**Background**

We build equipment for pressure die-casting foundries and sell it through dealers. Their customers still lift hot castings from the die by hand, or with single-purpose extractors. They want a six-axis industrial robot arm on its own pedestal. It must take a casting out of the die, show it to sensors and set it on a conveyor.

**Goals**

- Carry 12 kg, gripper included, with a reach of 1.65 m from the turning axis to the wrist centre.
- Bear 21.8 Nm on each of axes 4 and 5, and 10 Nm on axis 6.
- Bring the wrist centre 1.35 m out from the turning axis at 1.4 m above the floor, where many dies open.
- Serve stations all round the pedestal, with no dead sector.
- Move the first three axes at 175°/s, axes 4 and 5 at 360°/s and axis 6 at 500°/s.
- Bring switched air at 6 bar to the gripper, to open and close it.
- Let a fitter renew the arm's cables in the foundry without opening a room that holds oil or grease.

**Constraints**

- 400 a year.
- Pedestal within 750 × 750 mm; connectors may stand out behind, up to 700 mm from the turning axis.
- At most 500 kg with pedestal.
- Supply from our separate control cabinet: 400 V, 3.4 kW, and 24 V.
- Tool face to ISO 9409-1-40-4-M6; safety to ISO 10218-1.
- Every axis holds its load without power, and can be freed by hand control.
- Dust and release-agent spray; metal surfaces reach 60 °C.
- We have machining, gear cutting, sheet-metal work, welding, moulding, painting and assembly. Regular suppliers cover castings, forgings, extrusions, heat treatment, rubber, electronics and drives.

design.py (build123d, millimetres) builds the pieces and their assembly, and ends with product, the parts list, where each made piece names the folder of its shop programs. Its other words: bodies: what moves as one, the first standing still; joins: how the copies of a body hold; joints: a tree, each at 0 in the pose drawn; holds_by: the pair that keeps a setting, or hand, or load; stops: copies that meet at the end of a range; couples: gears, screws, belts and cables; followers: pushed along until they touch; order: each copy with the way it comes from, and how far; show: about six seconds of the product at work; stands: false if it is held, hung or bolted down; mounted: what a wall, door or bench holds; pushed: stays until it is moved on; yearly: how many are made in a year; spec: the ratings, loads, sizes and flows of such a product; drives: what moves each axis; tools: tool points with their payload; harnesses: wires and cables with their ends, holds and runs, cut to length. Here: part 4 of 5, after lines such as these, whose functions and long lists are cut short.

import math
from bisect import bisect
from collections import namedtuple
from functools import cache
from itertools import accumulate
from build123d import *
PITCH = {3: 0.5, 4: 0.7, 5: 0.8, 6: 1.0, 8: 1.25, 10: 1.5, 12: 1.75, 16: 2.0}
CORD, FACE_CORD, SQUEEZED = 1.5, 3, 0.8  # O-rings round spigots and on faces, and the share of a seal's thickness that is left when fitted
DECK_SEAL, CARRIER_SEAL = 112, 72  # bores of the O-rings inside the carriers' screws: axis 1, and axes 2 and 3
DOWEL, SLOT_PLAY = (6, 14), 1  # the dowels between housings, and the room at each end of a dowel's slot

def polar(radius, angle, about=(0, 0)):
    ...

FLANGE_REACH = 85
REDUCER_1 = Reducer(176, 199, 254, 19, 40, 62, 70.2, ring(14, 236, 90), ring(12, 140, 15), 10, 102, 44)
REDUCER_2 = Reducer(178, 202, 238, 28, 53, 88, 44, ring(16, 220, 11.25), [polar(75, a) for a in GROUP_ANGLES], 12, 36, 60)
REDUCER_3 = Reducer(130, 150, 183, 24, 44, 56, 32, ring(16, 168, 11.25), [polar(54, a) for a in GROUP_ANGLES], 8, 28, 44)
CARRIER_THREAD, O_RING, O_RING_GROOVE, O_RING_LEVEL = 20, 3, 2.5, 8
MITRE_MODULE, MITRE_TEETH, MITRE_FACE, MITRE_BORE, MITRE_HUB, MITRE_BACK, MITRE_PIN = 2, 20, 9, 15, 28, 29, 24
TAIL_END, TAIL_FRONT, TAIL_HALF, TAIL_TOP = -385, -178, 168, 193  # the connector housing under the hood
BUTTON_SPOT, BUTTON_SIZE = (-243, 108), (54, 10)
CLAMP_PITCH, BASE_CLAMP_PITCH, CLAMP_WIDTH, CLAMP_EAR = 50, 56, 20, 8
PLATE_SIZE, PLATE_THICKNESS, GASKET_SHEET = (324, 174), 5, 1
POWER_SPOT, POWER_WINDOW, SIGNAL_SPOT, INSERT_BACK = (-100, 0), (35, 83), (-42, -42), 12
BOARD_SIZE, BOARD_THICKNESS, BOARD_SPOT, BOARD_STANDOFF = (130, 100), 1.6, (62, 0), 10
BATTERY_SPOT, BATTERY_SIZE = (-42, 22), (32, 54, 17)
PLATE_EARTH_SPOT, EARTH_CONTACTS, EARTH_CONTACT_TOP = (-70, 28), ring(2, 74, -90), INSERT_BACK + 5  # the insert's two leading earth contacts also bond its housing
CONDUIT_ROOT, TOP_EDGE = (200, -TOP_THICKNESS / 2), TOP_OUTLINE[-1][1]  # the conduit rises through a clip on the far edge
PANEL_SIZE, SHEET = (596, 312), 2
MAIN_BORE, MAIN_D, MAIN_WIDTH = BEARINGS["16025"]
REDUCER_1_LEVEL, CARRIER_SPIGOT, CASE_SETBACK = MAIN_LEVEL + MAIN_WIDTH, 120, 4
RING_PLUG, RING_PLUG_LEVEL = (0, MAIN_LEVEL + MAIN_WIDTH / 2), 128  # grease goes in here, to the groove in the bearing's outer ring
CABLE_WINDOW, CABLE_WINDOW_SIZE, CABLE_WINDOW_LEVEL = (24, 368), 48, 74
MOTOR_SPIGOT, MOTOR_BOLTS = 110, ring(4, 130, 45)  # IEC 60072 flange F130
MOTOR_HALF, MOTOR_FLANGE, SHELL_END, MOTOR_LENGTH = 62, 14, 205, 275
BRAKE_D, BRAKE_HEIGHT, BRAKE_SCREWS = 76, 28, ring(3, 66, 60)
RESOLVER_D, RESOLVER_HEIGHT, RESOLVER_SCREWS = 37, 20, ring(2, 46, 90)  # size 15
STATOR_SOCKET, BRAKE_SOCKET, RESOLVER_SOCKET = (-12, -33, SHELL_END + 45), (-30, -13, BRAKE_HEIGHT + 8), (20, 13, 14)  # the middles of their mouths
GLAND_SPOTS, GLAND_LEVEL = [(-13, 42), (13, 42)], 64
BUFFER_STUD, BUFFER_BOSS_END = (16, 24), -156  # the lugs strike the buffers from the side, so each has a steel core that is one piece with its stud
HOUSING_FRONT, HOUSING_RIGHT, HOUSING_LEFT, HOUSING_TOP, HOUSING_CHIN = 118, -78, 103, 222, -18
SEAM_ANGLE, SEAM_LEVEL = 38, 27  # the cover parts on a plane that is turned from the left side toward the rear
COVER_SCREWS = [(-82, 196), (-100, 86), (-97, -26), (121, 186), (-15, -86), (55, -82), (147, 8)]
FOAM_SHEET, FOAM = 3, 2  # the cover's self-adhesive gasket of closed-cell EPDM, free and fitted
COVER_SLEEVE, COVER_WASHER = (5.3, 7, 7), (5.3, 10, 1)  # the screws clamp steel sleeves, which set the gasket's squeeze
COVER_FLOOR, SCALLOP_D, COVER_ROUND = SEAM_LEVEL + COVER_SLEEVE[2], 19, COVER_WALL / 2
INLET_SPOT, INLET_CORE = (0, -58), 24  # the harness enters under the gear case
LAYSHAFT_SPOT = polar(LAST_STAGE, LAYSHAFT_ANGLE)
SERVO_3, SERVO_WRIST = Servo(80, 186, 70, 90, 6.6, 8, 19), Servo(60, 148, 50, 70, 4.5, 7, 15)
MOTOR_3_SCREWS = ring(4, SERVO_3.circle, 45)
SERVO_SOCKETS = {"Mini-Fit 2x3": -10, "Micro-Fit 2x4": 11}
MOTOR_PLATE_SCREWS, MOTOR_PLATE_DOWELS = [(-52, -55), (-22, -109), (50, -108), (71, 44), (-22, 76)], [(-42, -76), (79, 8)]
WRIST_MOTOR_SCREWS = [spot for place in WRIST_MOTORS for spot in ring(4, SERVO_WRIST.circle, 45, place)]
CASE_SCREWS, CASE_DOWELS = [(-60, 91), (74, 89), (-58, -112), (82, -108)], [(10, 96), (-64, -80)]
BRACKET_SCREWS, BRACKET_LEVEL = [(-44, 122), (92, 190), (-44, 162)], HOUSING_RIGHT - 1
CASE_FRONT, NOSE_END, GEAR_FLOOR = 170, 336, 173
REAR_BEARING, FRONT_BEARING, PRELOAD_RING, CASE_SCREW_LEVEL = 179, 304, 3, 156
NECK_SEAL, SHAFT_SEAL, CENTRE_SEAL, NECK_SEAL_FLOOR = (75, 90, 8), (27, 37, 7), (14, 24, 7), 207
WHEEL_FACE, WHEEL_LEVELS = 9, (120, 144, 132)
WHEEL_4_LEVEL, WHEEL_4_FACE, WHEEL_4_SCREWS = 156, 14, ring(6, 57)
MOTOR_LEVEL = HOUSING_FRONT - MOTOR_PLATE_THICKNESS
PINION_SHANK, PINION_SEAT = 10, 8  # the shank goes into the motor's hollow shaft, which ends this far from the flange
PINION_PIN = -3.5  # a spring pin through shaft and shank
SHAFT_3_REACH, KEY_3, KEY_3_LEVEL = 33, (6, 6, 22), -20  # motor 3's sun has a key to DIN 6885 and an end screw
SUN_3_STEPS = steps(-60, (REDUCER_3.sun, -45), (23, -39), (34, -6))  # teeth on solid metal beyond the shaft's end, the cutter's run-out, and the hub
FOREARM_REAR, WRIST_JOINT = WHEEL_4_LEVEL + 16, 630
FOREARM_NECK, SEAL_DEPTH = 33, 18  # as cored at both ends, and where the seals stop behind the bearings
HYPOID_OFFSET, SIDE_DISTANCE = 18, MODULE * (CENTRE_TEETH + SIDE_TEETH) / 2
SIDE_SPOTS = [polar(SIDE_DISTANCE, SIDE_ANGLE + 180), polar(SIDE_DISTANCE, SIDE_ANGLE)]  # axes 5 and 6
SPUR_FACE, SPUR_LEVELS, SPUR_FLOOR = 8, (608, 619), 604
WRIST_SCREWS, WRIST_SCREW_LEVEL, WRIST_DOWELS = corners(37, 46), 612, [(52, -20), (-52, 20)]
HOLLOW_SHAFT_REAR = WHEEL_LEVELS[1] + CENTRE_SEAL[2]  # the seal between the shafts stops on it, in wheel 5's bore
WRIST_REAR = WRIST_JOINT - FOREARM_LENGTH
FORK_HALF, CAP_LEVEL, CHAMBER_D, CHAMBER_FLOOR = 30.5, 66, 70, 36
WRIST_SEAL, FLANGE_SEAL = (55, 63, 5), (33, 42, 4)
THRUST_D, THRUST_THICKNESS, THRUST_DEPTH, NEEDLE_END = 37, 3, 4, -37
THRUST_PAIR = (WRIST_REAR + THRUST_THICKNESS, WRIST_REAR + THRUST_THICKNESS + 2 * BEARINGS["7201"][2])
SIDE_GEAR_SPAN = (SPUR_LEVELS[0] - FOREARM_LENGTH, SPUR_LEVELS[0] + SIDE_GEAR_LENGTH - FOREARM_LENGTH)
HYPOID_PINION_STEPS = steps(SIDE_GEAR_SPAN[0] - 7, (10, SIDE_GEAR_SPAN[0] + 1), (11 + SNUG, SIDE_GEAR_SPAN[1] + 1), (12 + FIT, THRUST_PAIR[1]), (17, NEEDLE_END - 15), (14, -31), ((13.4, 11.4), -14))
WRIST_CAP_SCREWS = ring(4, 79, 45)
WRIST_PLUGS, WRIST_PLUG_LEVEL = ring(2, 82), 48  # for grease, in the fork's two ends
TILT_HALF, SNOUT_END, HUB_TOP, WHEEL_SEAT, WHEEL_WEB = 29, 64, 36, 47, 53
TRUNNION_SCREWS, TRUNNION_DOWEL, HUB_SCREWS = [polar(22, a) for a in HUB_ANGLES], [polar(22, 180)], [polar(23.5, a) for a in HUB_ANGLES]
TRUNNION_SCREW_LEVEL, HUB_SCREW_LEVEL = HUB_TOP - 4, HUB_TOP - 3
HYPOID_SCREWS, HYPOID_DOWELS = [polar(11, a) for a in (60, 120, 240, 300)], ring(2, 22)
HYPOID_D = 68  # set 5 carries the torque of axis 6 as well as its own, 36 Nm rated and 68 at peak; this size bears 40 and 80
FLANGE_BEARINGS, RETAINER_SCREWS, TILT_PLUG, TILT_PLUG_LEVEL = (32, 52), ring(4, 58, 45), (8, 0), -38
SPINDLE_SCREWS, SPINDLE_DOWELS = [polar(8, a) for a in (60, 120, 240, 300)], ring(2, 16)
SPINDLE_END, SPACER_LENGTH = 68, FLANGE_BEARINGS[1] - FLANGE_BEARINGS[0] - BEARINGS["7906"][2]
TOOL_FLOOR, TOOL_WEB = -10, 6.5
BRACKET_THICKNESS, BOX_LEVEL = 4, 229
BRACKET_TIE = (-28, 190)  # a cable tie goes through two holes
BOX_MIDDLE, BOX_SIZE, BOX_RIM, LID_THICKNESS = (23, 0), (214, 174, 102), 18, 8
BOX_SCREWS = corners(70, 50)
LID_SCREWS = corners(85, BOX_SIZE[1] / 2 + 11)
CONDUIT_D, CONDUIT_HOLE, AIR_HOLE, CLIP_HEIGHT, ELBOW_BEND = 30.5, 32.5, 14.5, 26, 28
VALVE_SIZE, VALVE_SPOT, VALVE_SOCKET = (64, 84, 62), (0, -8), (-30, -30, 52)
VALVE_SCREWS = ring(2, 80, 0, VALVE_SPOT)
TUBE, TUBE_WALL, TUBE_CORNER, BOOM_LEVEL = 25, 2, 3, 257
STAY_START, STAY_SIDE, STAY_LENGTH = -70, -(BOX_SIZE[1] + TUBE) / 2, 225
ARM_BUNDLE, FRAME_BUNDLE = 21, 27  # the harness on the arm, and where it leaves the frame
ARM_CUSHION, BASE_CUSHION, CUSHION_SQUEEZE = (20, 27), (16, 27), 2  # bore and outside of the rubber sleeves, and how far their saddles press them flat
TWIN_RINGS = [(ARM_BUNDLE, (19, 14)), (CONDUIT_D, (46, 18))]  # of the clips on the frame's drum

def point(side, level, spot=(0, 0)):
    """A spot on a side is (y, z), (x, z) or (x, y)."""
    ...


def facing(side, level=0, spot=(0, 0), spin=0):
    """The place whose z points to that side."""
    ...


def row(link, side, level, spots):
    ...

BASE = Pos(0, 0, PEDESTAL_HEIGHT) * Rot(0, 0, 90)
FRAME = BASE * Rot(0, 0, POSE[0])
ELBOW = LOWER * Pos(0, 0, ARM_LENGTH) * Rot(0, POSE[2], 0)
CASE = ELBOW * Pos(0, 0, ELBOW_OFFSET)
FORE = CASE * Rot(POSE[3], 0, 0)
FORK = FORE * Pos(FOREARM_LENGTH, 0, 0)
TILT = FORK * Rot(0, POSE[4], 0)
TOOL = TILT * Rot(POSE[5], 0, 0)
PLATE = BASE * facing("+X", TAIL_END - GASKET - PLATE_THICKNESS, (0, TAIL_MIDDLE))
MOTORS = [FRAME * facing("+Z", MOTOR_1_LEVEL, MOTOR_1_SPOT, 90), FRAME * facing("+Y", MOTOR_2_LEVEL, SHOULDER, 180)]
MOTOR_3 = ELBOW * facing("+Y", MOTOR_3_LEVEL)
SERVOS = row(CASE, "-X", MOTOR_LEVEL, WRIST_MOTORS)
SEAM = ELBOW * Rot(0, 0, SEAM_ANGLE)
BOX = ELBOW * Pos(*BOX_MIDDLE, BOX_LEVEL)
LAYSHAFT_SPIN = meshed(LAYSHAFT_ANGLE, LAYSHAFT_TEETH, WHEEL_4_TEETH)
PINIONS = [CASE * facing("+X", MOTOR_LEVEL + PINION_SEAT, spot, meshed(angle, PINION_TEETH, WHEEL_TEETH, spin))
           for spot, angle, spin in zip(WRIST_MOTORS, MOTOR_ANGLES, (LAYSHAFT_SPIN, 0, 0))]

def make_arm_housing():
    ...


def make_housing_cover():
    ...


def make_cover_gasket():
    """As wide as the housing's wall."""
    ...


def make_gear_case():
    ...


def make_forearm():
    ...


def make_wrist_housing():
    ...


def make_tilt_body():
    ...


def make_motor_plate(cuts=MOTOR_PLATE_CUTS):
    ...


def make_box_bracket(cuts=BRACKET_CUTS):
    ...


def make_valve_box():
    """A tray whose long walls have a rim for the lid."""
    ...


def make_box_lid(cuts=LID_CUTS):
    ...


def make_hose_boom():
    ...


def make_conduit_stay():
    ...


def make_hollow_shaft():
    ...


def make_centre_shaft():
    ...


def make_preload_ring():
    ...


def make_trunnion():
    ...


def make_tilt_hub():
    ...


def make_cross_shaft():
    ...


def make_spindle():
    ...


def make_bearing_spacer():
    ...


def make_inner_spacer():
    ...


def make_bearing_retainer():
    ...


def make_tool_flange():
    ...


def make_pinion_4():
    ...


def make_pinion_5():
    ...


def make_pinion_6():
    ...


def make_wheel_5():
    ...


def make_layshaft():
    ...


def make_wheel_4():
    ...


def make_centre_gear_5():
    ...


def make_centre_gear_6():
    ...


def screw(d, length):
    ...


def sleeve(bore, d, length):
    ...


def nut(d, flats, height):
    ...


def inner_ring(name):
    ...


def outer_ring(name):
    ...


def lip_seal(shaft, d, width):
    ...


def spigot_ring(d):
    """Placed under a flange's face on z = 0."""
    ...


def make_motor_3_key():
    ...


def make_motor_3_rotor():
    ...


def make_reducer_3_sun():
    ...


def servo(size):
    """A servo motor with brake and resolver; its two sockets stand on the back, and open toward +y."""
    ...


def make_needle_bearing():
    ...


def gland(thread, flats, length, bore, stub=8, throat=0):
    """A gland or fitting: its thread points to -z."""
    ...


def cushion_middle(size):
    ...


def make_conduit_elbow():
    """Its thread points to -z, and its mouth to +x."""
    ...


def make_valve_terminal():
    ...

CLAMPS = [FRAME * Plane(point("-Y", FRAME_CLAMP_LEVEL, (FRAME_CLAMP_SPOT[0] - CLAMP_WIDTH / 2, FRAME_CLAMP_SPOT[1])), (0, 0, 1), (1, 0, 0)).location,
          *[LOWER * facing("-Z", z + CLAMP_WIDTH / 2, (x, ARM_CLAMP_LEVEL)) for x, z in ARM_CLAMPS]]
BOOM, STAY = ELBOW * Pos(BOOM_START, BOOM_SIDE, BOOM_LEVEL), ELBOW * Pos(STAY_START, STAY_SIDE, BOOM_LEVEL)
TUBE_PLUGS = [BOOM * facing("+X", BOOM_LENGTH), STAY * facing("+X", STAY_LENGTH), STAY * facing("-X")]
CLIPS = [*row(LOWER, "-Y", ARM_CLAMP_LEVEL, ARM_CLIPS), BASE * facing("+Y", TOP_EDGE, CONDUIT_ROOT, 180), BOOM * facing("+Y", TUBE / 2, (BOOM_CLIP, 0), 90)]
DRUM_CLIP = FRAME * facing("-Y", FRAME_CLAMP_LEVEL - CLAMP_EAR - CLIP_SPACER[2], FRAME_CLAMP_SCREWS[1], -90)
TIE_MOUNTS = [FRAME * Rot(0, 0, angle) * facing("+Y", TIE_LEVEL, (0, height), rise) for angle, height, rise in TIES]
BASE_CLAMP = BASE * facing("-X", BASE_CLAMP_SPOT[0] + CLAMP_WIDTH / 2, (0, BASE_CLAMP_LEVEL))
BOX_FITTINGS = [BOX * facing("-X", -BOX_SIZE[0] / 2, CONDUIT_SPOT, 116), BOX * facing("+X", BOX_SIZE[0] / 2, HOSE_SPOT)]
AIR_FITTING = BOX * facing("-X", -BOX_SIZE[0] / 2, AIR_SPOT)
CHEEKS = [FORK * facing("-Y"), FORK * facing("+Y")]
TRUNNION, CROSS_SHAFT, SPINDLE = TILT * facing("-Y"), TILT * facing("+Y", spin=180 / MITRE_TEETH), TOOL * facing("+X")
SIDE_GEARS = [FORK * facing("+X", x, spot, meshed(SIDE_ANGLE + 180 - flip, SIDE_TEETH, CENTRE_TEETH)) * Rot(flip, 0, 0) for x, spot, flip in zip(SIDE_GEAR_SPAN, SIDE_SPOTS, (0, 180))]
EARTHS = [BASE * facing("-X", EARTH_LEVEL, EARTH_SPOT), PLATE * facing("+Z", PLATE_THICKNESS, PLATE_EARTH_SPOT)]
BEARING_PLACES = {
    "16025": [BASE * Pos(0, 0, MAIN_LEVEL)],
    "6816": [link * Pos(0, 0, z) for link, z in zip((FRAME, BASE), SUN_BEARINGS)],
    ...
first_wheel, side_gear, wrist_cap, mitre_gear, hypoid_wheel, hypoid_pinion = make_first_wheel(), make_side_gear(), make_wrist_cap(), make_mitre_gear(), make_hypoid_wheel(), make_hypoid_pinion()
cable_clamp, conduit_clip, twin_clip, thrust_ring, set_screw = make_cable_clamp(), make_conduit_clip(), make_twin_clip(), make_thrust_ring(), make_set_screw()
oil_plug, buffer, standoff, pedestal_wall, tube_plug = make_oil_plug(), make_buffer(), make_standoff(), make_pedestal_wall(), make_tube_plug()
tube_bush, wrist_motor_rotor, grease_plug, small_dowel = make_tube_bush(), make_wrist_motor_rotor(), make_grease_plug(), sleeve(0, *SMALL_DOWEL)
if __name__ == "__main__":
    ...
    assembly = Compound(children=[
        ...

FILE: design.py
        MOTOR_3 * make_reducer_3_sun(),  # Reducer 3 sun-1
        MOTOR_3 * make_motor_3_key(),  # Motor 3 key-1
        MOTOR_3 * facing("-Z", SUN_3_STEPS[0][1]) * screw(6, 40),  # Sun screw-1

        MOTOR_3 * servo(SERVO_3),  # Motor 3-1
        MOTOR_3 * spigot_ring(SERVO_3.spigot),  # Motor 3 O-ring-1
        MOTOR_3 * make_motor_3_rotor(),  # Motor 3 rotor-1
        *[place * screw(6, 20) for place in row(MOTOR_3, "+Z", SERVO_3.flange, MOTOR_3_SCREWS)],  # Motor 3 screw
        ELBOW * make_arm_housing(),  # Arm housing-1
        ELBOW * facing("+X", HOUSING_FRONT, INLET_SPOT) * gland(32, 36, 28, ARM_BUNDLE, 10),  # Elbow gland-1
        SEAM * make_housing_cover(),  # Housing cover-1
        SEAM * facing("+Y", SEAM_LEVEL + (FOAM - FOAM_SHEET) / 2) * make_cover_gasket(),  # Cover gasket-1
        *[place * sleeve(*COVER_SLEEVE) for place in row(SEAM, "+Y", SEAM_LEVEL, COVER_SCREWS)],  # Cover sleeve
        *[place * sleeve(*COVER_WASHER) for place in row(SEAM, "+Y", COVER_FLOOR, COVER_SCREWS)],  # Cover washer
        *[place * screw(5, 16) for place in row(SEAM, "+Y", COVER_FLOOR + COVER_WASHER[2], COVER_SCREWS)],  # Cover screw
        CASE * make_gear_case(),  # Gear case-1
        *[place * screw(8, 55) for place in row(CASE, "+X", CASE_SCREW_LEVEL, CASE_SCREWS)],  # Gear case screw
        *[place * sleeve(0, *DOWEL) for place in row(CASE, "+X", HOUSING_FRONT - 7, CASE_DOWELS + MOTOR_PLATE_DOWELS)],  # Dowel
        *[place * sleeve(0, *DOWEL) for place in row(FORE, "+X", WRIST_JOINT - 7, WRIST_DOWELS)],  # Dowel
        CASE * facing("+X", MOTOR_LEVEL) * make_motor_plate(),  # Motor plate-1
        *[place * screw(5, 20) for place in row(CASE, "-X", MOTOR_LEVEL, MOTOR_PLATE_SCREWS)],  # Motor plate screw
        *[place * servo(SERVO_WRIST) for place in SERVOS],  # Wrist motor
        *[place * facing("-Z", -PINION_SEAT) * wrist_motor_rotor for place in PINIONS],  # Wrist motor rotor
        *[place * facing("+X", -7, (0, PINION_PIN)) * sleeve(1.2, 2, 14) for place in PINIONS],  # Pinion pin
        *[place * spigot_ring(SERVO_WRIST.spigot) for place in SERVOS],  # Wrist motor O-ring
        *[place * screw(4, 12) for place in row(CASE, "-X", MOTOR_LEVEL - SERVO_WRIST.flange, WRIST_MOTOR_SCREWS)],  # Wrist motor screw
        PINIONS[0] * make_pinion_4(),  # Pinion 4-1
        PINIONS[1] * make_pinion_5(),  # Pinion 5-1
        PINIONS[2] * make_pinion_6(),  # Pinion 6-1
        CASE * facing("+X", WHEEL_LEVELS[0], LAYSHAFT_SPOT, LAYSHAFT_SPIN) * make_layshaft(),  # Layshaft-1
        CASE * facing("-X", GEAR_FLOOR + 1, LAYSHAFT_SPOT) * sleeve(10.1, 13.5, 3),  # Layshaft spacer-1
        CASE * facing("+X", WHEEL_LEVELS[0], LAYSHAFT_SPOT, LAYSHAFT_SPIN) * first_wheel,  # First wheel-1
        FORE * facing("+X", WHEEL_LEVELS[2]) * first_wheel,  # First wheel-2
        FORE * facing("+X", WHEEL_LEVELS[1]) * make_wheel_5(),  # Wheel 5-1
        FORE * facing("+X", WHEEL_4_LEVEL) * make_wheel_4(),  # Wheel 4-1
        FORE * facing("-X", REAR_BEARING) * make_preload_ring(),  # Preload ring-1
        *[place * screw(6, 20) for place in row(FORE, "-X", WHEEL_4_LEVEL + 7, WHEEL_4_SCREWS)],  # Wheel 4 screw
        CASE * facing("-X", NOSE_END - 1) * lip_seal(95, 115, 12),  # Forearm seal-1
        CASE * facing("-X", NECK_SEAL_FLOOR) * lip_seal(*NECK_SEAL),  # Neck seal-1
        *[FORE * facing(side, x) * lip_seal(*SHAFT_SEAL) for side, x in (("-X", FOREARM_REAR + SEAL_DEPTH), ("+X", SPUR_FLOOR - SEAL_DEPTH))],  # Shaft seal
        FORE * facing("-X", HOLLOW_SHAFT_REAR) * lip_seal(*CENTRE_SEAL),  # Centre seal-1
        FORE * make_forearm(),  # Forearm-1
        FORE * facing("+X") * make_hollow_shaft(),  # Hollow shaft-1
        FORE * facing("+X") * make_centre_shaft(),  # Centre shaft-1
        FORE * facing("+X", SPUR_LEVELS[0]) * make_centre_gear_5(),  # Centre gear 5-1
        FORE * facing("+X", SPUR_LEVELS[1]) * make_centre_gear_6(),  # Centre gear 6-1
        *[place * side_gear for place in SIDE_GEARS],  # Side gear
        *[place * hypoid_pinion for place in row(FORK, "+X", 0, SIDE_SPOTS)],  # Hypoid pinion
        *[place * make_needle_bearing() for place in row(FORK, "-X", NEEDLE_END, SIDE_SPOTS)],  # Needle bearing
        *[place * sleeve(12.1, 18, THRUST_PAIR[0] - SIDE_GEAR_SPAN[1]) for place in row(FORK, "+X", SIDE_GEAR_SPAN[1], SIDE_SPOTS)],  # Pinion spacer
        *[place * nut(10, 16, 5) for place in row(FORK, "-X", SIDE_GEAR_SPAN[0], SIDE_SPOTS)],  # Pinion nut
        *[place * thrust_ring for place in row(FORK, "+X", WRIST_REAR, SIDE_SPOTS)],  # Thrust ring
        *[shaft * hypoid_wheel for shaft in (TRUNNION, CROSS_SHAFT)],  # Hypoid wheel
        *[place * screw(4, 12) for shaft in (TRUNNION, CROSS_SHAFT) for place in row(shaft, "+Z", WHEEL_WEB, HYPOID_SCREWS)],  # Hypoid wheel screw
        *[place * small_dowel for shaft in (TRUNNION, CROSS_SHAFT) for place in row(shaft, "+Z", WHEEL_SEAT - 5, HYPOID_DOWELS)],  # Small dowel
        *[place * small_dowel for place in row(SPINDLE, "+Z", SPINDLE_END - 5, SPINDLE_DOWELS) + row(TRUNNION, "+Z", TILT_HALF - 5, TRUNNION_DOWEL)],  # Small dowel
        *[place * grease_plug for place in row(FORK, "+X", WRIST_PLUG_LEVEL, WRIST_PLUGS) + row(TILT, "-X", TILT_PLUG_LEVEL, [TILT_PLUG]) + row(FRAME, "+X", RING_PLUG_LEVEL, [RING_PLUG])],  # Grease plug
        FORK * make_wrist_housing(),  # Wrist housing-1
        *[place * screw(8, 35) for place in row(FORE, "-X", WRIST_SCREW_LEVEL, WRIST_SCREWS)],  # Wrist screw
        *[cheek * Pos(0, 0, CAP_LEVEL) * wrist_cap for cheek in CHEEKS],  # Wrist cap
        *[place * screw(3, 10) for cheek in CHEEKS for place in row(cheek, "+Z", CAP_LEVEL + 3, WRIST_CAP_SCREWS)],  # Wrist cap screw
        *[cheek * Pos(0, 0, CAP_LEVEL) * spigot_ring(CHAMBER_D) for cheek in CHEEKS],  # Wrist cap O-ring
        *[cheek * Pos(0, 0, FORK_HALF) * lip_seal(*WRIST_SEAL) for cheek in CHEEKS],  # Wrist seal
        TILT * make_tilt_body(),  # Tilt body-1
        TRUNNION * make_trunnion(),  # Trunnion-1
        *[place * screw(4, 10) for place in row(TRUNNION, "+Z", TRUNNION_SCREW_LEVEL, TRUNNION_SCREWS)],  # Trunnion screw
        TILT * facing("+Y") * make_tilt_hub(),  # Tilt hub-1
        *[place * screw(3, 10) for place in row(TILT, "+Y", HUB_SCREW_LEVEL, HUB_SCREWS)],  # Tilt hub screw
        CROSS_SHAFT * make_cross_shaft(),  # Cross shaft-1
        *[shaft * mitre_gear for shaft in (CROSS_SHAFT, SPINDLE)],  # Mitre gear
        *[shaft * facing("+X", -13, (0, MITRE_PIN)) * sleeve(1.8, 3, 26) for shaft in (CROSS_SHAFT, SPINDLE)],  # Cross pin
        SPINDLE * make_spindle(),  # Spindle-1
        TOOL * facing("-X", FLANGE_BEARINGS[1]) * make_inner_spacer(),  # Inner spacer-1
        TILT * facing("-X", FLANGE_BEARINGS[1]) * make_bearing_spacer(),  # Bearing spacer-1
        TILT * facing("+X", SNOUT_END) * make_bearing_retainer(),  # Bearing retainer-1
        *[place * screw(4, 12) for place in row(TILT, "+X", SNOUT_END + 4, RETAINER_SCREWS)],  # Retainer screw
        TILT * facing("-X", SNOUT_END + 8) * lip_seal(*FLANGE_SEAL),  # Flange seal-1
        TOOL * facing("+X", FLANGE_REACH) * make_tool_flange(),  # Tool flange-1
        *[place * screw(4, 16) for place in row(SPINDLE, "+Z", FLANGE_REACH + TOOL_FLOOR, SPINDLE_SCREWS)],  # Spindle screw
        *[place * inner_ring("16025") for place in BEARING_PLACES["16025"]],  # Bearing 16025 inner
        *[place * outer_ring("16025") for place in BEARING_PLACES["16025"]],  # Bearing 16025 outer
        *[place * inner_ring("6816") for place in BEARING_PLACES["6816"]],  # Bearing 6816 inner
        *[place * outer_ring("6816") for place in BEARING_PLACES["6816"]],  # Bearing 6816 outer
        *[place * inner_ring("6205") for place in BEARING_PLACES["6205"]],  # Bearing 6205 inner
        *[place * outer_ring("6205") for place in BEARING_PLACES["6205"]],  # Bearing 6205 outer
        *[place * inner_ring("6204") for place in BEARING_PLACES["6204"]],  # Bearing 6204 inner
        *[place * outer_ring("6204") for place in BEARING_PLACES["6204"]],  # Bearing 6204 outer
        *[place * inner_ring("71914") for place in BEARING_PLACES["71914"]],  # Bearing 71914 inner
        *[place * outer_ring("71914") for place in BEARING_PLACES["71914"]],  # Bearing 71914 outer
        *[place * inner_ring("71916") for place in BEARING_PLACES["71916"]],  # Bearing 71916 inner
        *[place * outer_ring("71916") for place in BEARING_PLACES["71916"]],  # Bearing 71916 outer
        *[place * inner_ring("6900") for place in BEARING_PLACES["6900"]],  # Bearing 6900 inner
        *[place * outer_ring("6900") for place in BEARING_PLACES["6900"]],  # Bearing 6900 outer
        *[place * inner_ring("6905") for place in BEARING_PLACES["6905"]],  # Bearing 6905 inner
        *[place * outer_ring("6905") for place in BEARING_PLACES["6905"]],  # Bearing 6905 outer
        *[place * inner_ring("7201") for place in BEARING_PLACES["7201"]],  # Bearing 7201 inner
        *[place * outer_ring("7201") for place in BEARING_PLACES["7201"]],  # Bearing 7201 outer
        *[place * inner_ring("6200") for place in BEARING_PLACES["6200"]],  # Bearing 6200 inner
        *[place * outer_ring("6200") for place in BEARING_PLACES["6200"]],  # Bearing 6200 outer
        *[place * inner_ring("7001") for place in BEARING_PLACES["7001"]],  # Bearing 7001 inner
        *[place * outer_ring("7001") for place in BEARING_PLACES["7001"]],  # Bearing 7001 outer
        *[place * inner_ring("6805") for place in BEARING_PLACES["6805"]],  # Bearing 6805 inner
        *[place * outer_ring("6805") for place in BEARING_PLACES["6805"]],  # Bearing 6805 outer
        *[place * inner_ring("7906") for place in BEARING_PLACES["7906"]],  # Bearing 7906 inner
        *[place * outer_ring("7906") for place in BEARING_PLACES["7906"]],  # Bearing 7906 outer
        ELBOW * make_box_bracket(),  # Box bracket-1
        *[place * screw(8, 16) for place in row(ELBOW, "-Y", BRACKET_LEVEL - BRACKET_THICKNESS, BRACKET_SCREWS)],  # Bracket screw
        BOX * make_valve_box(),  # Valve box-1
        *[place * screw(4, 6) for place in row(BOX, "+Z", SHEET, BOX_SCREWS)],  # Box screw
        BOX * Pos(0, 0, BOX_SIZE[2]) * make_box_lid(),  # Box lid-1
        *[place * screw(4, 10) for place in row(BOX, "-Z", BOX_SIZE[2] - SHEET, LID_SCREWS)],  # Lid screw
        BOX * Pos(*VALVE_SPOT, SHEET) * make_valve_terminal(),  # Valve terminal-1
        *[place * screw(4, 10) for place in row(BOX, "+Z", SHEET + 4, VALVE_SCREWS)],  # Valve screw
        BOX_FITTINGS[0] * make_conduit_elbow(),  # Conduit elbow-1
        BOX_FITTINGS[1] * gland(32, 38, 24, CONDUIT_D, 10),  # Conduit fitting-1
        *[place * facing("-Z", -SHEET) * nut(32, 38, 5) for place in BOX_FITTINGS],  # Conduit nut
        AIR_FITTING * gland(14, 17, 30, 8, 12, 6),  # Air fitting-1
        AIR_FITTING * facing("-Z", -SHEET) * nut(14, 17, 4),  # Air fitting nut-1
        BOOM * make_hose_boom(),  # Hose boom-1
        CLIPS[-1] * Pos(0, 0, 4) * screw(6, 12),  # Boom screw-1
        CLIPS[-1] * facing("-Z", -TUBE_WALL) * nut(6, 10, 5.2),  # Boom nut-1
        STAY * make_conduit_stay(),  # Conduit stay-1
        *[place * tube_plug for place in TUBE_PLUGS],  # Tube plug
    ])


# ---------------------------------------------------------------- wiring
# The controller's cabinet holds the fuses, the drives and the two-channel stop circuit, which takes away motor power and brake voltage.
# Rails, all from the cabinet:
#   motor phases, 400 V: power socket to each stator; 7 A (21 A peak) for motors 1 and 2, 3 A (9 A) for motor 3, 1.5 A (4.5 A) for motors 4 to 6
#   protective earth: the power socket's leading contacts to a screw in the base and one in the connector plate, both on bare metal; a core to each motor
#   brakes, 24 V, 3.1 A in all: power socket to each brake; while the release button is held, the cabinet frees only the one brake that is chosen there
#   measuring board, 24 V, 0.2 A, and its RS-485 line: signal socket to J7; resolvers on J1 to J6, their screens on pin 7; 3.6 V battery on J8
#   valves, 24 V, 0.4 A, and air at 6 bar: through the conduit to the valve terminal; two hoses go on to the gripper
# Each motor has one screened 600 V cable for phases, earth and brake. Jacket and screen end just inside the frame; the loose cores go on through axis 1,
# inside the earthed castings, and so does one wire from the splice of the six screens' drain wires to pin 39, which the cabinet earths.
# Cores and resolver cables hang loose for 500 mm between base clamp and frame grommet, clamped with axis 1 at zero: 360 degrees a metre, where the
# resolver cables bear 445 and the cores 1900.

def at(link, *place):
    return [round(v, 3) for v in (link * Pos(*place)).position]


def way(link, *direction):
    return [round(v, 6) for v in ((link * Pos(*direction)).position - link.position).normalized()]


def path(link, *places):
    return [at(link, *place) for place in places]


def end(copy, by, link, place, out, across=None, **more):
    return {"on": copy, "by": by, "at": at(link, *place), "out": way(link, *out), **({"row": way(link, *across)} if across else {}), **more}


def hold(link, place, along, **how):
    return {**how, "at": at(link, *place), "along": way(link, *along)}


def twin_holds(k):
    return {f"drum{n}": hold(place, (0, *TWIN_RINGS[k][1]), (-1, 0, 0), by=f"Twin clip-{n}") for n, place in enumerate(TIE_MOUNTS, 1)}


def tied(*via):
    return {"via": list(via), "cover": "ties"}


def ribbed(*via):
    return {"via": list(via), "cover": "conduit 23"}


X, Y, Z = (1, 0, 0), (0, 1, 0), (0, 0, 1)
GLAND_HEIGHT = SHELL_END + GLAND_SPOTS[0][1]
SMALL_MOTORS = {3: ("Motor 3-1", MOTOR_3, SERVO_3), **{4 + k: (f"Wrist motor-{k + 1}", place, SERVO_WRIST) for k, place in enumerate(SERVOS)}}
RESOLVER_CORES = [("EXC", "red"), ("GND", "black"), ("SIN{}P", "yellow"), ("SIN{}N", "blue"), ("COS{}P", "green"), ("COS{}N", "white"), ("SCREEN", "grey")]  # three twisted pairs and the screen's drain wire
MOTOR_AMPS = (7, 7, 3, 1.5, 1.5, 1.5)


def motor_cores(n):
    """Net, pin of the power socket, pin at the motor, colour, amps and mm2."""
    phase, brake = MOTOR_AMPS[n - 1], 0.75 if n < 3 else 0.4
    cores = (("U", "brown", phase), ("V", "black", phase), ("W", "grey", phase), ("PE", "green-yellow", 0), ("BRAKE_", "red", brake), ("BRAKE0V_", "blue", brake))
    return [[f"{net}{n}", str(6 * n - 6 + k), str(k), colour, amps, 1 if n < 3 and k < 5 else 0.5] for k, (net, colour, amps) in enumerate(cores, 1)]


def earth_contact(k):
    return end("Power insert-1", "ferrule", PLATE * Pos(*POWER_SPOT), (*EARTH_CONTACTS[k], EARTH_CONTACT_TOP), Z)


arm_ends = {
    "power": end("Power socket-1", "heavy-duty 40", PLATE, (*POWER_SPOT, INSERT_BACK), Z, Y, drawn="Power insert-1", amps=16),
    "button": end("Release button-1", "Micro-Fit 2x1", BASE, (*BUTTON_SPOT, TAIL_TOP - 30), (0, 0, -1), X),
    **{f"j{n}": {"board": "Measuring board-1", "ref": f"J{n}", "keyed": "numbered sleeve"} for n in range(1, 7)},
    "jackets": hold(FRAME, point("+Y", CABLE_WINDOW_LEVEL - 16, CABLE_WINDOW), (0, -1, 0), by="strip", body="frame"),
    "drains": hold(FRAME, point("+Y", CABLE_WINDOW_LEVEL - 30, (CABLE_WINDOW[0] + 32, CABLE_WINDOW[1])), (-1, 0, 0), by="splice", body="frame"),
}
arm_holds = {
    "fan": hold(BASE, (-272, 45, 84), (1, -0.45, -0.3)),
    "root": hold(BASE_CLAMP * Pos(0, 0, 30), cushion_middle(BASE_CUSHION), (0, 0, -1)),
    "base": hold(BASE_CLAMP, cushion_middle(BASE_CUSHION), (0, 0, -1), by="Base cushion-1"),
    "window": hold(FRAME, point("+Y", CABLE_WINDOW_LEVEL - 2, CABLE_WINDOW), Y, by="Frame grommet-1"),
    **twin_holds(0),
    **{name: hold(CLAMPS[k], cushion_middle(ARM_CUSHION), (0, 0, -1 if k else 1), by=f"Clamp cushion-{k + 1}") for k, name in enumerate(("frame", "low", "high"))},
    "inlet": hold(ELBOW, (HOUSING_FRONT + 14, *INLET_SPOT), (-1, 0, 0), by="Elbow gland-1"),
    "under": hold(ELBOW, (45, *INLET_SPOT), (-1, 0, 0)),
    "rear": hold(ELBOW, (-72, 0, -5), Z),
}
arm_runs = [
    tied("power", 310, *path(BASE, (-320, -115, 120), (-285, -60, 150), (-285, -15, 100)), "root"), ["button", 185, "root"],
    *[[f"j{n}", length, "fan"] for n, length in enumerate((140, 138, 150, 114, 120, 135), 1)], ["fan", 106, "root"],
    ["root", 30, "base", 500, *path(BASE, (-70, 0, 48), (0, 0, 85), (10, 0, 160), (0, 0, 290)), *path(FRAME, (15, 15, 350)), "jackets", 14, "window"], ["jackets", 40, "drains"],
    tied("window", 310, *path(FRAME, (28, 125, 345), (20, 142, 285), (-35, 152, 236)), "drum1", 245, *path(FRAME, *[(*polar(153, a), 232) for a in (165, 190, 215)]), "drum2", 135, "frame"),
    ["frame", 560, *path(FRAME, (100, -185, 285), (135, -285, 315), (125, -300, 385), (185, -232, 448)), "low"], tied("low", 389, "high"),
    ["high", 640, *path(ELBOW, (10, -245, -85), (95, -245, 5), (190, -190, 45), (240, -100, 10), (210, -20, -45)), "inlet", 88, "under"],
    ["under", 155, *path(ELBOW, (-25, 0, -57), (-60, 0, -38)), "rear"],
    ["window", 342, *path(FRAME, (10, 125, 400), (-70, 135, 505)), "p1"], ["window", 355, *path(FRAME, (5, 128, 392), (-90, 140, 505)), "s1"],
    ["window", 255, *path(FRAME, (22, 150, 358), (22, 220, 385)), "p2"], ["window", 255, *path(FRAME, (22, 150, 378), (22, 220, 415)), "s2"],
]
arm_wires = [["RELEASE", "power.37", "button.1", "AWG22 flex 600 V orange", 0.1], ["RELEASED", "power.38", "button.2", "AWG22 flex 600 V violet", 0.1]]
arm_wires += [[net, f"power.{pin}", f"jackets.{pin}", f"{size} mm2 PTFE flex 600 V {colour}", amps] for n in range(1, 7) for net, pin, _, colour, amps, size in motor_cores(n)]
arm_wires += [*[["SCREENS", f"jackets.{40 + n}", "drains.1", "0.25 mm2 PTFE flex 600 V green", 0] for n in range(1, 7)], ["SCREENS", "drains.1", "power.39", "1 mm2 PTFE flex 600 V green", 0]]
for n, motor in enumerate(MOTORS, 1):
    arm_ends[f"m{n}"] = end(f"Stator socket-{n}", "Mini-Fit 2x2", motor, STATOR_SOCKET, X, Y, fitted_in_place=True)
    arm_ends[f"b{n}"] = end(f"Brake-{n}", "Micro-Fit 2x1", motor * Pos(0, 0, SHELL_END), BRAKE_SOCKET, Z, X, fitted_in_place=True)
    arm_ends[f"r{n}"] = end(f"Resolver-{n}", "Micro-Fit 2x4", motor * Pos(0, 0, SHELL_END + BRAKE_HEIGHT), RESOLVER_SOCKET, X, Y, fitted_in_place=True)
    arm_holds[f"p{n}"] = hold(motor, (GLAND_LEVEL + 11, GLAND_SPOTS[0][0], GLAND_HEIGHT), X, by=f"Power gland-{n}")
    arm_holds[f"s{n}"] = hold(motor, (GLAND_LEVEL + 11, GLAND_SPOTS[1][0], GLAND_HEIGHT), X, by=f"Signal gland-{n}")
    arm_ends[f"strip{n}"] = hold(motor, (GLAND_LEVEL - 12, GLAND_SPOTS[0][0], GLAND_HEIGHT), (-1, 0, 0), by="strip", body="frame")
    arm_runs += [[f"p{n}", 23, f"strip{n}", 61, f"m{n}"], [f"strip{n}", 97, *path(motor, (0, -16, GLAND_HEIGHT + 14)), f"b{n}"], [f"s{n}", 47, f"r{n}"]]
    for k, (net, _, _, colour, amps, size) in enumerate(motor_cores(n), 1):
        arm_wires.append([net, f"strip{n}.{k}", f"m{n}.{k}" if k < 5 else f"b{n}.{k - 4}", f"{size} mm2 PTFE flex 600 V {colour}", amps])
for (n, (copy, place, size)), lengths in zip(SMALL_MOTORS.items(), ((250, 215), (232, 240), (170, 165), (160, 170))):
    for name, (plug, x), length in zip("mr", SERVO_SOCKETS.items(), lengths):
        arm_ends[f"{name}{n}"] = end(copy, plug, place, (x, -2, size.length + 7), Y, X, fitted_in_place=True, keyed="numbered sleeve")
        leads = {3: [(x, 55, -57), (x, 130, -56)], 4: [(-5, 22 + x / 2, -58), (-48, 42 + x, -44), (-56, 54 + x, 5)]}
        arm_runs.append(["under" if n in leads else "rear", length, *path(ELBOW, *leads.get(n, ())), f"{name}{n}"])

arm_cables = [
    *[{"kind": f"{cores} screened PUR robot cable 600 V", "d": d, "from": "jackets", "to": f"{to}{n}",
       "cores": [[net, a, b, f"{colour} {size} mm2", amps] for net, a, b, colour, amps, size in motor_cores(n)]}
      for cores, d, to, motors in (("4x1+2x0.5", 9, "strip", (1, 2)), ("6x0.5", 7.5, "m", SMALL_MOTORS)) for n in motors],
    *[{"kind": "7x0.14 screened twisted-pair robot cable", "d": 4.5, "from": f"j{n}", "to": f"r{n}",
       "cores": [[net.format(n), str(k), str(k), colour, 0.02] for k, (net, colour) in enumerate(RESOLVER_CORES, 1)]} for n in range(1, 7)],
]

VALVES = BOX * Pos(*VALVE_SPOT, SHEET)
HARNESSES = [
    {"name": "Arm", "after": "Carrier 3 screw-1", "ends": arm_ends, "holds": arm_holds, "runs": arm_runs, "wires": arm_wires, "cables": arm_cables},
    *[{"name": name, "after": after, "ends": {"contact": earth_contact(k), "lug": end(f"Earth screw-{k + 1}", "ring M6", EARTHS[k], (0, 0, 0), out, Z)},
       "runs": [["contact", *lead, "lug"]], "wires": [["PE", "contact.1", "lug.1", "2.5 mm2 flex green-yellow"]]}
      for k, (name, after, out, *lead) in enumerate((("Base earth", "Carrier 3 screw-1", X, 130, *path(BASE, (-330, -95, 62), (-315, -70, 55), (-340, -62, 48))), ("Plate earth", "Socket nut-1", Y, 75)))],
    {"name": "Signal", "after": "Board screw-1",
     "ends": {"socket": end("Signal socket-1", "solder", PLATE, (*SIGNAL_SPOT, INSERT_BACK), Z, X, pitch=3), "board": {"board": "Measuring board-1", "ref": "J7"}},
     "runs": [{"via": ["socket", 70, "board"], "cover": "twisted"}],
     "wires": [[net, f"socket.{k}", f"board.{k}", f"AWG24 {colour}", 0.2] for k, (net, colour) in enumerate((("+24V", "red"), ("GND", "black"), ("RS485A", "white"), ("RS485B", "green")), 1)]},
    {"name": "Battery", "after": "Board screw-1",
     "ends": {"pack": end("Battery-1", "lead", PLATE, (*BATTERY_SPOT, PLATE_THICKNESS + BATTERY_SIZE[2]), Z, Y, pitch=2.5), "board": {"board": "Measuring board-1", "ref": "J8"}},
     "runs": [{"via": ["pack", 65, "board"], "cover": "twisted"}],
     "wires": [["VBAT", "pack.1", "board.1", "AWG24 red", 0.05], ["GND", "pack.2", "board.2", "AWG24 black", 0.05]]},
    {"name": "Dress", "after": "Valve screw-1",
     "ends": {"cell": {"by": "open", "at": at(BASE, CONDUIT_ROOT[0], TOP_EDGE + CLIP_HEIGHT, -150), "out": Z},
              "air": end("Valve terminal-1", "fitting", VALVES, (-VALVE_SIZE[0] / 2, -20, 32), (-1, 0, 0)),
              "valves": end("Valve terminal-1", "Micro-Fit 2x3", VALVES, VALVE_SOCKET, (-1, 0, 0), Y)},
     "holds": {**twin_holds(1), **{f"clip{k}": hold(CLIPS[k - 1], (0, 0, CLIP_HEIGHT), Y, by=f"Conduit clip-{k}") for k in (1, 2, 3, 4)},
               "clip6": hold(DRUM_CLIP, (0, 0, CLIP_HEIGHT), Y, by="Conduit clip-6"),
               "stay": hold(ELBOW, (STAY_START + STAY_LENGTH - 10, STAY_SIDE, BOOM_LEVEL - (TUBE + CONDUIT_D) / 2), (-1, 0, 0), tie="Conduit stay-1"),
               "bracket": hold(ELBOW, point("+Y", BRACKET_LEVEL - BRACKET_THICKNESS - CONDUIT_D / 2 - 0.3, BRACKET_TIE), (-1, 0, 0), tie="Box bracket-1"),
               "box": hold(BOX_FITTINGS[0], (ELBOW_BEND + 9, 0, ELBOW_BEND + 6), (-1, 0, 0), by="Conduit elbow-1")},
     "runs": [ribbed("cell", 136, "clip4",
                     960, *path(BASE, (150, 298, 105), (30, 268, 135), (-90, 228, 160), (-168, 140, 208), (-165, 20, 212), (-140, -70, 209)), "drum1",
                     259, *path(FRAME, *[(*polar(157, a), 206) for a in (165, 190, 215)]), "drum2", 149, "clip6",
                     640, *path(FRAME, (100, -225, 243), (150, -310, 280), (105, -320, 385), (130, -255, 460)), "clip1", 171, "clip2", 149, "clip3",
                     785, *path(ELBOW, (-20, -262, -90), (130, -262, 10), (260, -205, 125), (250, -115, 215)), "stay",
                     177.5, "bracket", 138, *path(ELBOW, (-98, -92, 200)), "box"),
              *[["box", length, *path(BOX_FITTINGS[0], (8, 0, 26), (0, 0, -5)), name] for name, length in (("air", 142), ("valves", 130))]],
     "cables": [{"kind": "PU hose 8x6", "d": 8, "from": "cell", "to": "air"},
                {"kind": "6x0.25 robot cable", "d": 5, "from": "cell", "to": "valves",
                 "cores": [[net, str(k), str(k), colour, 0.1] for k, (net, colour) in enumerate((("Y1", "white"), ("Y2", "brown"), ("Y3", "green"), ("Y4", "yellow"), ("0V", "blue"), ("FE", "grey")), 1)]}]},
    {"name": "Gripper hoses", "after": "Valve screw-1",
     "ends": {"tool": {"by": "open", "body": "arm housing", "at": at(ELBOW, 770, -25, 205), "out": way(ELBOW, -1, 0, 0.15)},
              **{name: end("Valve terminal-1", "fitting", VALVES, (VALVE_SIZE[0] / 2, y, 33), X) for name, y in (("open", -20), ("close", -4))}},
     "holds": {"box": hold(BOX_FITTINGS[1], (0, 0, 12), Z, by="Conduit fitting-1"), "boom": hold(CLIPS[-1], (0, 0, CLIP_HEIGHT), Y, by="Conduit clip-5")},
     "runs": [["open", 92, "box"], ["close", 92, "box"], ribbed("box", 360, *path(ELBOW, (235, -20, 235), (320, -20, 208), (400, -25, 240)), "boom", 316, "tool")],
     "cables": [{"kind": "PU hose 6x4", "d": 6, "from": name, "to": "tool"} for name in ("open", "close")]},
    {"name": "Blow-off hose", "after": "Valve screw-1",
     "ends": {"valve": end("Valve terminal-1", "fitting", VALVES, (-VALVE_SIZE[0] / 2, 33, 33), (-1, 0, 0)), "wall": end("Air fitting-1", "fitting", AIR_FITTING, (0, 0, -12), (0, 0, -1))},
     "runs": [["valve", 67, "wall"]], "cables": [{"kind": "PU hose 6x4", "d": 6, "from": "valve", "to": "wall"}]},
]


# ---------------------------------------------------------------- pieces

ORANGE, NAVY = "#e8642a paint", "#1f3550 paint"
IRON, CAST_ALLOY, ALLOY, STEEL, SHEET_STEEL = "ductile iron", "aluminium A356", "aluminium 6061-T6", "mild steel S235", "steel DC01"
GEAR_STEEL, SHAFT_STEEL = "case-hardening steel 16MnCr5", "alloy steel 42CrMo4"

MADE = [
    (STEEL, NAVY, ["Pedestal top", "Pedestal wall", "Pedestal sole", "Door frame"]),
    (SHEET_STEEL, "#c3ced9 paint", ["Pedestal panel"]),
    (SHEET_STEEL, ORANGE, ["Hood", "Valve box", "Base cover"]),
    (STEEL, ORANGE, ["Gearbox ring", "Connector plate", "Box bracket", "Hose boom", "Conduit stay"]),
    (IRON, ORANGE, ["Base", "Frame", "Lower arm", "Forearm", "Tilt body"]),
    (CAST_ALLOY, ORANGE, ["Arm housing", "Gear case", "Wrist housing", "Motor flange", "Motor cap"]),
    ("aluminium 6063-T6", ORANGE, ["Motor shell"]),
    (ALLOY, ORANGE, ["Wrist cap", "Bearing retainer", "Box lid", "Cable clamp"]),
    (ALLOY, "aluminium", ["Motor shield", "Motor plate", "Base clamp"]),
    ("PC-ABS", ORANGE, ["Housing cover"]),
    ("rubber NBR", "black rubber", ["Plate gasket"]),
    ("foam", "black rubber", ["Cover gasket"]),
    ("acetal (POM)", "white plastic", ["Tube bush"]),
    ("structural steel S355", "dark grey paint", ["Stop pin"]),
    ("FR4", "green plastic", ["Measuring board"]),
    ("steel C45", "steel", ["Cable tube", "Bearing spacer", "Inner spacer", "Thrust ring", "Preload ring", "Bearing hub", "Nip ring"]),
    (SHAFT_STEEL, "steel", ["Motor shaft", "Hollow shaft", "Centre shaft", "Trunnion", "Tilt hub", "Cross shaft", "Spindle", "Tool flange", "Stop axle"]),
    (GEAR_STEEL, "steel", ["Pinion 1", "Wheel 1", "Pinion 4", "Pinion 5", "Pinion 6", "First wheel", "Wheel 4", "Wheel 5", "Layshaft", "Centre gear 5", "Centre gear 6", "Side gear"]),
]
# Screws and nuts go in with medium thread locker, which also seals those in through holes; the earth screws and those of the plastic cover go in dry.
# Axes 1 to 3 run in oil, gear case and wrist in semi-fluid grease; the crossed roller bearing and the forearm's front bearing are packed with stiff grease.
# The flat joints of motor plate, wrist, trunnion, tilt hub, retainer, motor caps
# and base cover have a film of flange sealant; it and the shims that set the preload of axis 5 and the play of hypoid and mitre gears are not drawn
SCREWS = {  # ISO 4762, class 12.9: size and count
    "Panel screw": ("M6x8", 4), "Foot screw": ("M16x60", 6), "Hood screw": ("M8x16", 4), "Plate screw": ("M6x16", 6), "Socket screw": ("M4x10", 4), "Board screw": ("M3x6", 4),
    "Battery screw": ("M4x8", 2), "Earth screw": ("M6x10", 2), "Base cover screw": ("M5x10", 5), "Base clamp screw": ("M6x20", 2), "Carrier 1 screw": ("M10x80", 12), "Case 1 screw": ("M8x90", 14), "Twin clip screw": ("M6x12", 2),
    "Shell screw": ("M5x20", 8), "Motor cap screw": ("M5x80", 8), "Brake screw": ("M4x35", 6), "Resolver screw": ("M3x8", 4), "Motor screw": ("M8x25", 8),
    "Case 2 screw": ("M8x45", 16), "Carrier 2 screw": ("M12x50", 12), "Clamp screw": ("M6x20", 5), "Spacer screw": ("M6x50", 1), "Clip screw": ("M6x16", 4), "Carrier 3 screw": ("M8x35", 12),
    "Case 3 screw": ("M8x40", 16), "Motor 3 screw": ("M6x20", 4), "Cover screw": ("M5x16", 7), "Gear case screw": ("M8x55", 4), "Motor plate screw": ("M5x20", 5),
    "Wrist motor screw": ("M4x12", 12), "Wheel 4 screw": ("M6x20", 6), "Wrist screw": ("M8x35", 4), "Wrist cap screw": ("M3x10", 8), "Retainer screw": ("M4x12", 4),
    "Blanking screw": ("M12x16", 1), "Sun screw": ("M6x40", 1), "Trunnion screw": ("M4x10", 6), "Tilt hub screw": ("M3x10", 6), "Hypoid wheel screw": ("M4x12", 8),
    "Spindle screw": ("M4x16", 4), "Bracket screw": ("M8x16", 3), "Box screw": ("M4x6", 4), "Lid screw": ("M4x10", 4), "Valve screw": ("M4x10", 2), "Boom screw": ("M6x12", 1),
}
PAINTED_OVER = [f"{name} screw" for name in ("Case 1", "Case 2", "Case 3", "Carrier 2", "Carrier 3", "Motor", "Motor cap", "Blanking", "Cover", "Gear case", "Wrist", "Wrist cap")]


def thread(d, start, stop, male=True, pitch=0, spot=(0, 0)):
    return {"male": male, "d": d, "pitch": pitch or PITCH[d], "from": [*spot, start], "to": [*spot, stop]}


def bought(name, grams, finish="steel", material="steel", threads=()):
    return {"bought": name, "grams": grams, "finish": finish, "material": material, **({"threads": list(threads)} if threads else {})}


def reducer_pieces(n, name, size, case, carrier, sun):
    return {f"Reducer {n} case": bought(name, case, ORANGE), f"Reducer {n} sun": bought(name, sun),
            f"Reducer {n} carrier": bought(name, carrier, threads=[thread(size.carrier_screw, 0, CARRIER_THREAD, False, spot=s) for s in size.carrier_spots])}


def seal(size, grams):
    return bought(f"radial shaft seal {size} FKM", grams, "black rubber", "rubber FKM")


MOTOR_KIT, BRAKE_KIT, RESOLVER_KIT = "frameless servo motor 100 x 110, 400 V 2800 W 9 Nm at 7 A, 5000 rpm at most", "permanent-magnet holding brake 24 V 18 W 15 Nm", "frameless resolver size 15, 5 V"
MOTOR_3_NAME, WRIST_MOTOR_NAME = (f"AC servo motor {size} with shaft seal, resolver and 24 V brake of {brake} Nm"
                                  for size, brake in (("80 mm 400 V 1000 W 3.2 Nm", 4), ("60 mm 400 V 400 W 1.27 Nm", 1.3)))
HYPOID_SET, POWER_SOCKET = f"hypoid reducer gear set 30:1, wheel {HYPOID_D}, offset {HYPOID_OFFSET}, pinion cut on its shaft", "heavy-duty panel socket 40 poles and leading earth, 500 V 16 A"
PIECES = {
    **{name: {"folder": name.lower().replace(" ", "_"), "material": material, "finish": finish} for material, finish, names in MADE for name in names},
    **{name: {"bought": f"ISO4762 {size}", "finish": ORANGE if name in PAINTED_OVER else "blackened steel"} for name, (size, _) in SCREWS.items()},
    **{f"Bearing {name} {part}": {"bought": f"BEARING {name}"} for name in ("6805", "6900", "6204", "6205") for part in ("inner", "outer")},
    **{f"Bearing {name} {part}": bought(f"{'angular-contact' if name[0] == '7' else 'deep-groove'} ball bearing {name}", grams * share)
       for name, grams in (("6816", 150), ("6905", 42), ("71914", 340), ("71916", 390), ("7001", 21), ("7201", 36), ("7906", 50)) for part, share in (("inner", 0.4), ("outer", 0.6))},
    **{f"Bearing {name} {part}": bought(kind, grams * share) for part, share in (("inner", 0.4), ("outer", 0.6))
       for name, kind, grams in (("6200", "sealed deep-groove ball bearing 6200-2RS", 32), ("16025", "crossed roller bearing RE 16025", 3140))},
    "Needle bearing": bought("drawn-cup needle bearing HK 1412", 11),
    **reducer_pieces(1, "hollow cycloidal reducer 36.75:1, 980 Nm, with oil seal and without main bearing", REDUCER_1, 8400, 9400, 900),
    **reducer_pieces(2, "cycloidal reducer, size RV-160N", REDUCER_2, 6500, 15400, 150),
    **reducer_pieces(3, "cycloidal reducer, size RV-60N", REDUCER_3, 2900, 5900, 250),
    "Stator": bought(MOTOR_KIT, 4900, "copper"), "Stator socket": bought(MOTOR_KIT, 3, "white plastic", "PA66"), "Magnet rotor": bought(MOTOR_KIT, 1400),
    "Brake": bought(BRAKE_KIT, 680, "zinc steel", threads=[thread(3, BRAKE_HEIGHT, BRAKE_HEIGHT - 7, False, spot=s) for s in RESOLVER_SCREWS]), "Brake disc": bought(BRAKE_KIT, 90),
    "Resolver": bought(RESOLVER_KIT, 80), "Resolver rotor": bought(RESOLVER_KIT, 25),
    "Motor 3": bought(MOTOR_3_NAME, 3100, "black paint", "aluminium"), "Motor 3 rotor": bought(MOTOR_3_NAME, 1100, threads=[thread(6, -SHAFT_3_REACH, 20 - SHAFT_3_REACH, False)]),
    "Wrist motor": bought(WRIST_MOTOR_NAME, 1300, "black paint", "aluminium"), "Wrist motor rotor": bought(WRIST_MOTOR_NAME, 400),
    "Hypoid wheel": bought(HYPOID_SET, 200), "Hypoid pinion": bought(HYPOID_SET, 245, threads=[thread(*HYPOID_PINION_STEPS[0], pitch=0.75)]),
    "Mitre gear": bought("case-hardened and lapped mitre gear, module 2, 20 teeth", 75),
    "Layshaft spacer": bought("spacer ring 10x13.5x3", 2), "Pinion spacer": bought("ground spacer ring 12x18x6", 7), "Pinion nut": {"bought": "ISO4035 M10x0.75"},
    "Tube seal": seal("70x85x8", 25), "Motor seal": seal("25x40x7", 9), "Forearm seal": seal("95x115x12", 60), "Wrist seal": seal("55x63x5", 7), "Flange seal": seal("33x42x4", 4),
    "Main seal": seal("175x200x10", 130), "Neck seal": seal("75x90x8", 27), "Shaft seal": seal("27x37x7", 6), "Centre seal": seal("14x24x7", 4),
    "Dowel": {"bought": "ISO2338 6x14"}, "Small dowel": {"bought": "ISO2338 4x10"}, "Stator screw": {"bought": "ISO4026 M6x12"}, "Boom nut": {"bought": "ISO4032 M6"},
    "Cross pin": bought("slotted pin ISO 8752 3x26", 1), "Pinion pin": bought("slotted pin ISO 8752 2x14", 0.2), "Motor 3 key": bought("parallel key DIN 6885 A 6x6x22", 6),
    "Wave spring": {**bought("wave washer 44x51x0.5 for a 52 mm bearing, four waves, free height 3.5, 155 N at 2", 2, material="spring steel"), "flexible": True},
    "Stop spring": {**bought("wave washer 25x31x0.4", 1, material="stainless spring steel 301"), "flexible": True}, "Clip spacer": bought("spacer sleeve 6.4x10x25", 9, "zinc steel"),
    "Cover sleeve": bought("compression limiter M5, 7x7", 1, "zinc steel"), "Cover washer": {"bought": "ISO7089 M5"}, "Lock washer": bought("serrated lock washer DIN 6798 A6.4", 0.4, "zinc steel"),
    **{name: bought(f"slit rubber cable sleeve {bore}x{d}x{CLAMP_WIDTH} with collars", grams, "black rubber", "rubber NBR") for name, (bore, d), grams in (("Clamp cushion", ARM_CUSHION, 8), ("Base cushion", BASE_CUSHION, 12))},
    **{f"{name} O-ring": {"bought": f"ORING {bore:g}x{cord}", "material": "rubber NBR"} for name, bore, cord in (
        ("Deck", DECK_SEAL, FACE_CORD), ("Carrier", CARRIER_SEAL, FACE_CORD), ("Frame", MAIN_D, CORD), ("Hub", CARRIER_SPIGOT, CORD), ("Motor", MOTOR_SPIGOT, CORD), ("Motor 3", SERVO_3.spigot, CORD),
        ("Wrist motor", SERVO_WRIST.spigot, CORD), ("Wrist cap", CHAMBER_D, CORD),
        ("Reducer 1", MAIN_D, CORD), ("Reducer 2", REDUCER_2.body - 2 * O_RING_GROOVE, O_RING), ("Reducer 3", REDUCER_3.body - 2 * O_RING_GROOVE, O_RING))},
    "Oil plug": bought("screw plug DIN 908 M12x1.5 with sealing ring", 12, "blackened steel", threads=[thread(12, 0, -10, pitch=1.5)]),
    "Grease plug": bought("screw plug DIN 908 M8x1 with sealing ring", 5, "blackened steel", threads=[thread(8, 0, -8, pitch=1)]),
    "Buffer": bought("polyurethane stop buffer 42 x 24 on a 28 mm steel core with M16 stud, class 8.8", 150, "white plastic", "TPU", [thread(BUFFER_STUD[0], 0, -BUFFER_STUD[1])]),
    "Release button": bought("guarded push button 24 V 3 A, M20, with socket", 60, "black plastic", "PA6", [thread(20, 0, -30, pitch=1.5)]),
    "Power socket": bought(POWER_SOCKET, 170, "grey paint", "aluminium"), "Power insert": bought(POWER_SOCKET, 110, "grey plastic", "PC"),
    "Signal socket": bought("M23 panel socket, M20 thread", 55, "nickel", "brass", [thread(20, 0, INSERT_BACK, pitch=1.5)]),
    "Socket nut": bought("lock nut M20x1.5", 8, "nickel", "brass", [thread(20, 0, 4, False, 1.5)]),
    "Standoff": bought("hexagon standoff M3x10, male and female", 2, "brass", "brass", [thread(3, 0, -PLATE_THICKNESS), thread(3, BOARD_STANDOFF, BOARD_STANDOFF - 6, False)]),
    "Battery": bought("primary lithium battery pack 3.6 V 5.2 Ah with fuse and lead", 50, "blue plastic", "ABS"),
    "Panel grommet": bought("rubber grommet 46", 8, "black rubber", "rubber"), "Frame grommet": bought("split rubber grommet 48 for twelve cables", 22, "black rubber", "rubber"),
    "Power gland": bought("cable gland M16x1.5 for 7 to 10 mm", 25, ORANGE, "brass", [thread(16, 0, -8, pitch=1.5)]),
    "Signal gland": bought("cable gland M16x1.5 for 4 to 7 mm", 25, ORANGE, "brass", [thread(16, 0, -8, pitch=1.5)]),
    "Elbow gland": bought("cable gland M32x1.5 with a slit seal for eight cables", 30, "black plastic", "PA6", [thread(32, 0, -10, pitch=1.5)]),
    "Conduit fitting": bought("conduit fitting NW23, M32x1.5", 18, "black plastic", "PA6", [thread(32, 0, -10, pitch=1.5)]),
    "Conduit elbow": bought("conduit elbow NW23, M32x1.5", 35, "black plastic", "PA6", [thread(32, 0, -10, pitch=1.5)]),
    "Twin clip": bought("hinged twin clip 21 and NW23", 5, "black plastic", "PA6"),
    "Conduit nut": bought("lock nut M32x1.5", 4, "black plastic", "PA6", [thread(32, 0, 5, False, 1.5)]),
    "Tube plug": bought("ribbed plug for square tube 25x2", 4, ORANGE, "PA6"),
    "Conduit clip": bought("hinged conduit clip NW23", 8, "black plastic", "PA6"),
    "Air fitting": bought("bulkhead push-in fitting M14x1", 35, "nickel", "brass", [thread(14, 0, -12, pitch=1)]),
    "Air fitting nut": bought("lock nut M14x1", 4, "nickel", "brass", [thread(14, 0, 4, False, 1)]),
    "Valve terminal": bought("valve terminal, four 5/2 valves 24 V 1 W", 620, "aluminium", "aluminium"),
}


# ---------------------------------------------------------------- bodies, joints and drives

def one(*names):
    return [f"{name}-1" for name in names]


def some(name, *numbers):
    return [f"{name}-{n}" for n in numbers]


def screws(*names):
    return [f"{name}-{n + 1}" for name in names for n in range(SCREWS[name][1])]


def half_of(name, n):
    """The screws of the first or second motor, or side."""
    count = SCREWS[name][1] // 2
    return screws(name)[(n - 1) * count:n * count]


def bearing(name, n=1):
    return [f"Bearing {name} inner-{n}", f"Bearing {name} outer-{n}"]


BEARING_SEATS = [  # bearing, its shaft and its housing
    ("16025", 1, "Bearing hub-1", "Gearbox ring-1"),
    ("6816", 1, "Reducer 1 sun-1", "Frame-1"), ("6816", 2, "Reducer 1 sun-1", "Reducer 1 carrier-1"), ("71914", 1, "Forearm-1", "Gear case-1"), ("71916", 1, "Forearm-1", "Gear case-1"),
    *[(name, n, f"Motor shaft-{n}", f"{home}-{n}") for name, home in (("6205", "Motor flange"), ("6204", "Motor shield")) for n in (1, 2)],
    ("6900", 1, "Layshaft-1", "Gear case-1"), ("6900", 2, "Layshaft-1", "Motor plate-1"), ("6900", 3, "Centre shaft-1", "Motor plate-1"), ("6200", 1, "Centre shaft-1", "Wrist housing-1"),
    *[("6905", n, "Hollow shaft-1", "Forearm-1") for n in (1, 2)], *[("7906", n, "Spindle-1", "Tilt body-1") for n in (1, 2)],
    *[("7201", n, f"Hypoid pinion-{1 + (n > 2)}", "Wrist housing-1") for n in (1, 2, 3, 4)],
    ("7001", 1, "Trunnion-1", "Wrist cap-1"), ("7001", 2, "Cross shaft-1", "Wrist cap-2"), ("6805", 1, "Cross shaft-1", "Tilt hub-1"), ("6900", 4, "Cross shaft-1", "Trunnion-1"),
]
COVER_SLEEVES, COVER_WASHERS = (some(name, *range(1, len(COVER_SCREWS) + 1)) for name in ("Cover sleeve", "Cover washer"))
BODIES = {
    "base": one("Base", "Pedestal top", "Pedestal sole", "Reducer 1 carrier", "Bearing hub"),
    "stop pin": one("Stop pin"),
    "frame": [*one("Frame", "Gearbox ring", "Frame O-ring", "Reducer 1 case", "Reducer 1 O-ring", "Reducer 2 case", "Reducer 2 O-ring", "Tube seal", "Frame grommet", "Cable clamp", "Clamp cushion"), *some("Twin clip", 1, 2),
              *one("Nip ring", "Main seal", "Clip spacer", "Spacer screw"), "Conduit clip-6", "Grease plug-4",
              *[f"{name}-{n}" for name in ("Motor flange", "Motor shell", "Motor shield", "Motor cap", "Stator", "Stator socket", "Stator screw", "Motor O-ring", "Motor seal", "Wave spring", "Brake", "Resolver", "Power gland", "Signal gland") for n in (1, 2)],
              *screws("Case 1 screw", "Case 2 screw", "Twin clip screw", "Shell screw", "Motor cap screw", "Brake screw", "Resolver screw", "Motor screw", "Blanking screw"), *some("Oil plug", 1, 2, 3, 4), "Clamp screw-1"],
    "lower arm": [*one("Lower arm", "Reducer 2 carrier", "Reducer 3 carrier"), *screws("Carrier 2 screw", "Carrier 3 screw"), *some("Clip screw", 1, 2, 3), *some("Oil plug", 5, 6),
                  *some("Buffer", 1, 2, 3, 4), *some("Carrier O-ring", 1, 2), *some("Cable clamp", 2, 3), *some("Clamp cushion", 2, 3), *some("Clamp screw", 2, 3, 4, 5), *some("Conduit clip", 1, 2, 3)],
    "arm housing": [*one("Arm housing", "Housing cover", "Cover gasket", "Gear case", "Motor plate", "Motor 3", "Reducer 3 case", "Reducer 3 O-ring", "Elbow gland", "Forearm seal", "Neck seal", "Box bracket",
                         "Valve box", "Box lid", "Valve terminal", "Air fitting", "Air fitting nut", "Hose boom", "Boom nut", "Conduit stay"),
                    *screws("Case 3 screw", "Motor 3 screw", "Cover screw", "Gear case screw", "Motor plate screw", "Wrist motor screw", "Bracket screw", "Box screw", "Lid screw", "Valve screw", "Boom screw"),
                    *some("Wrist motor", 1, 2, 3), *some("Wrist motor O-ring", 1, 2, 3), "Motor 3 O-ring-1",
                    *some("Dowel", 1, 2, 3, 4), *one("Conduit elbow", "Conduit fitting"), *some("Conduit nut", 1, 2), "Conduit clip-5", *some("Oil plug", 7, 8, 9), *some("Tube plug", 1, 2, 3), *COVER_SLEEVES, *COVER_WASHERS],
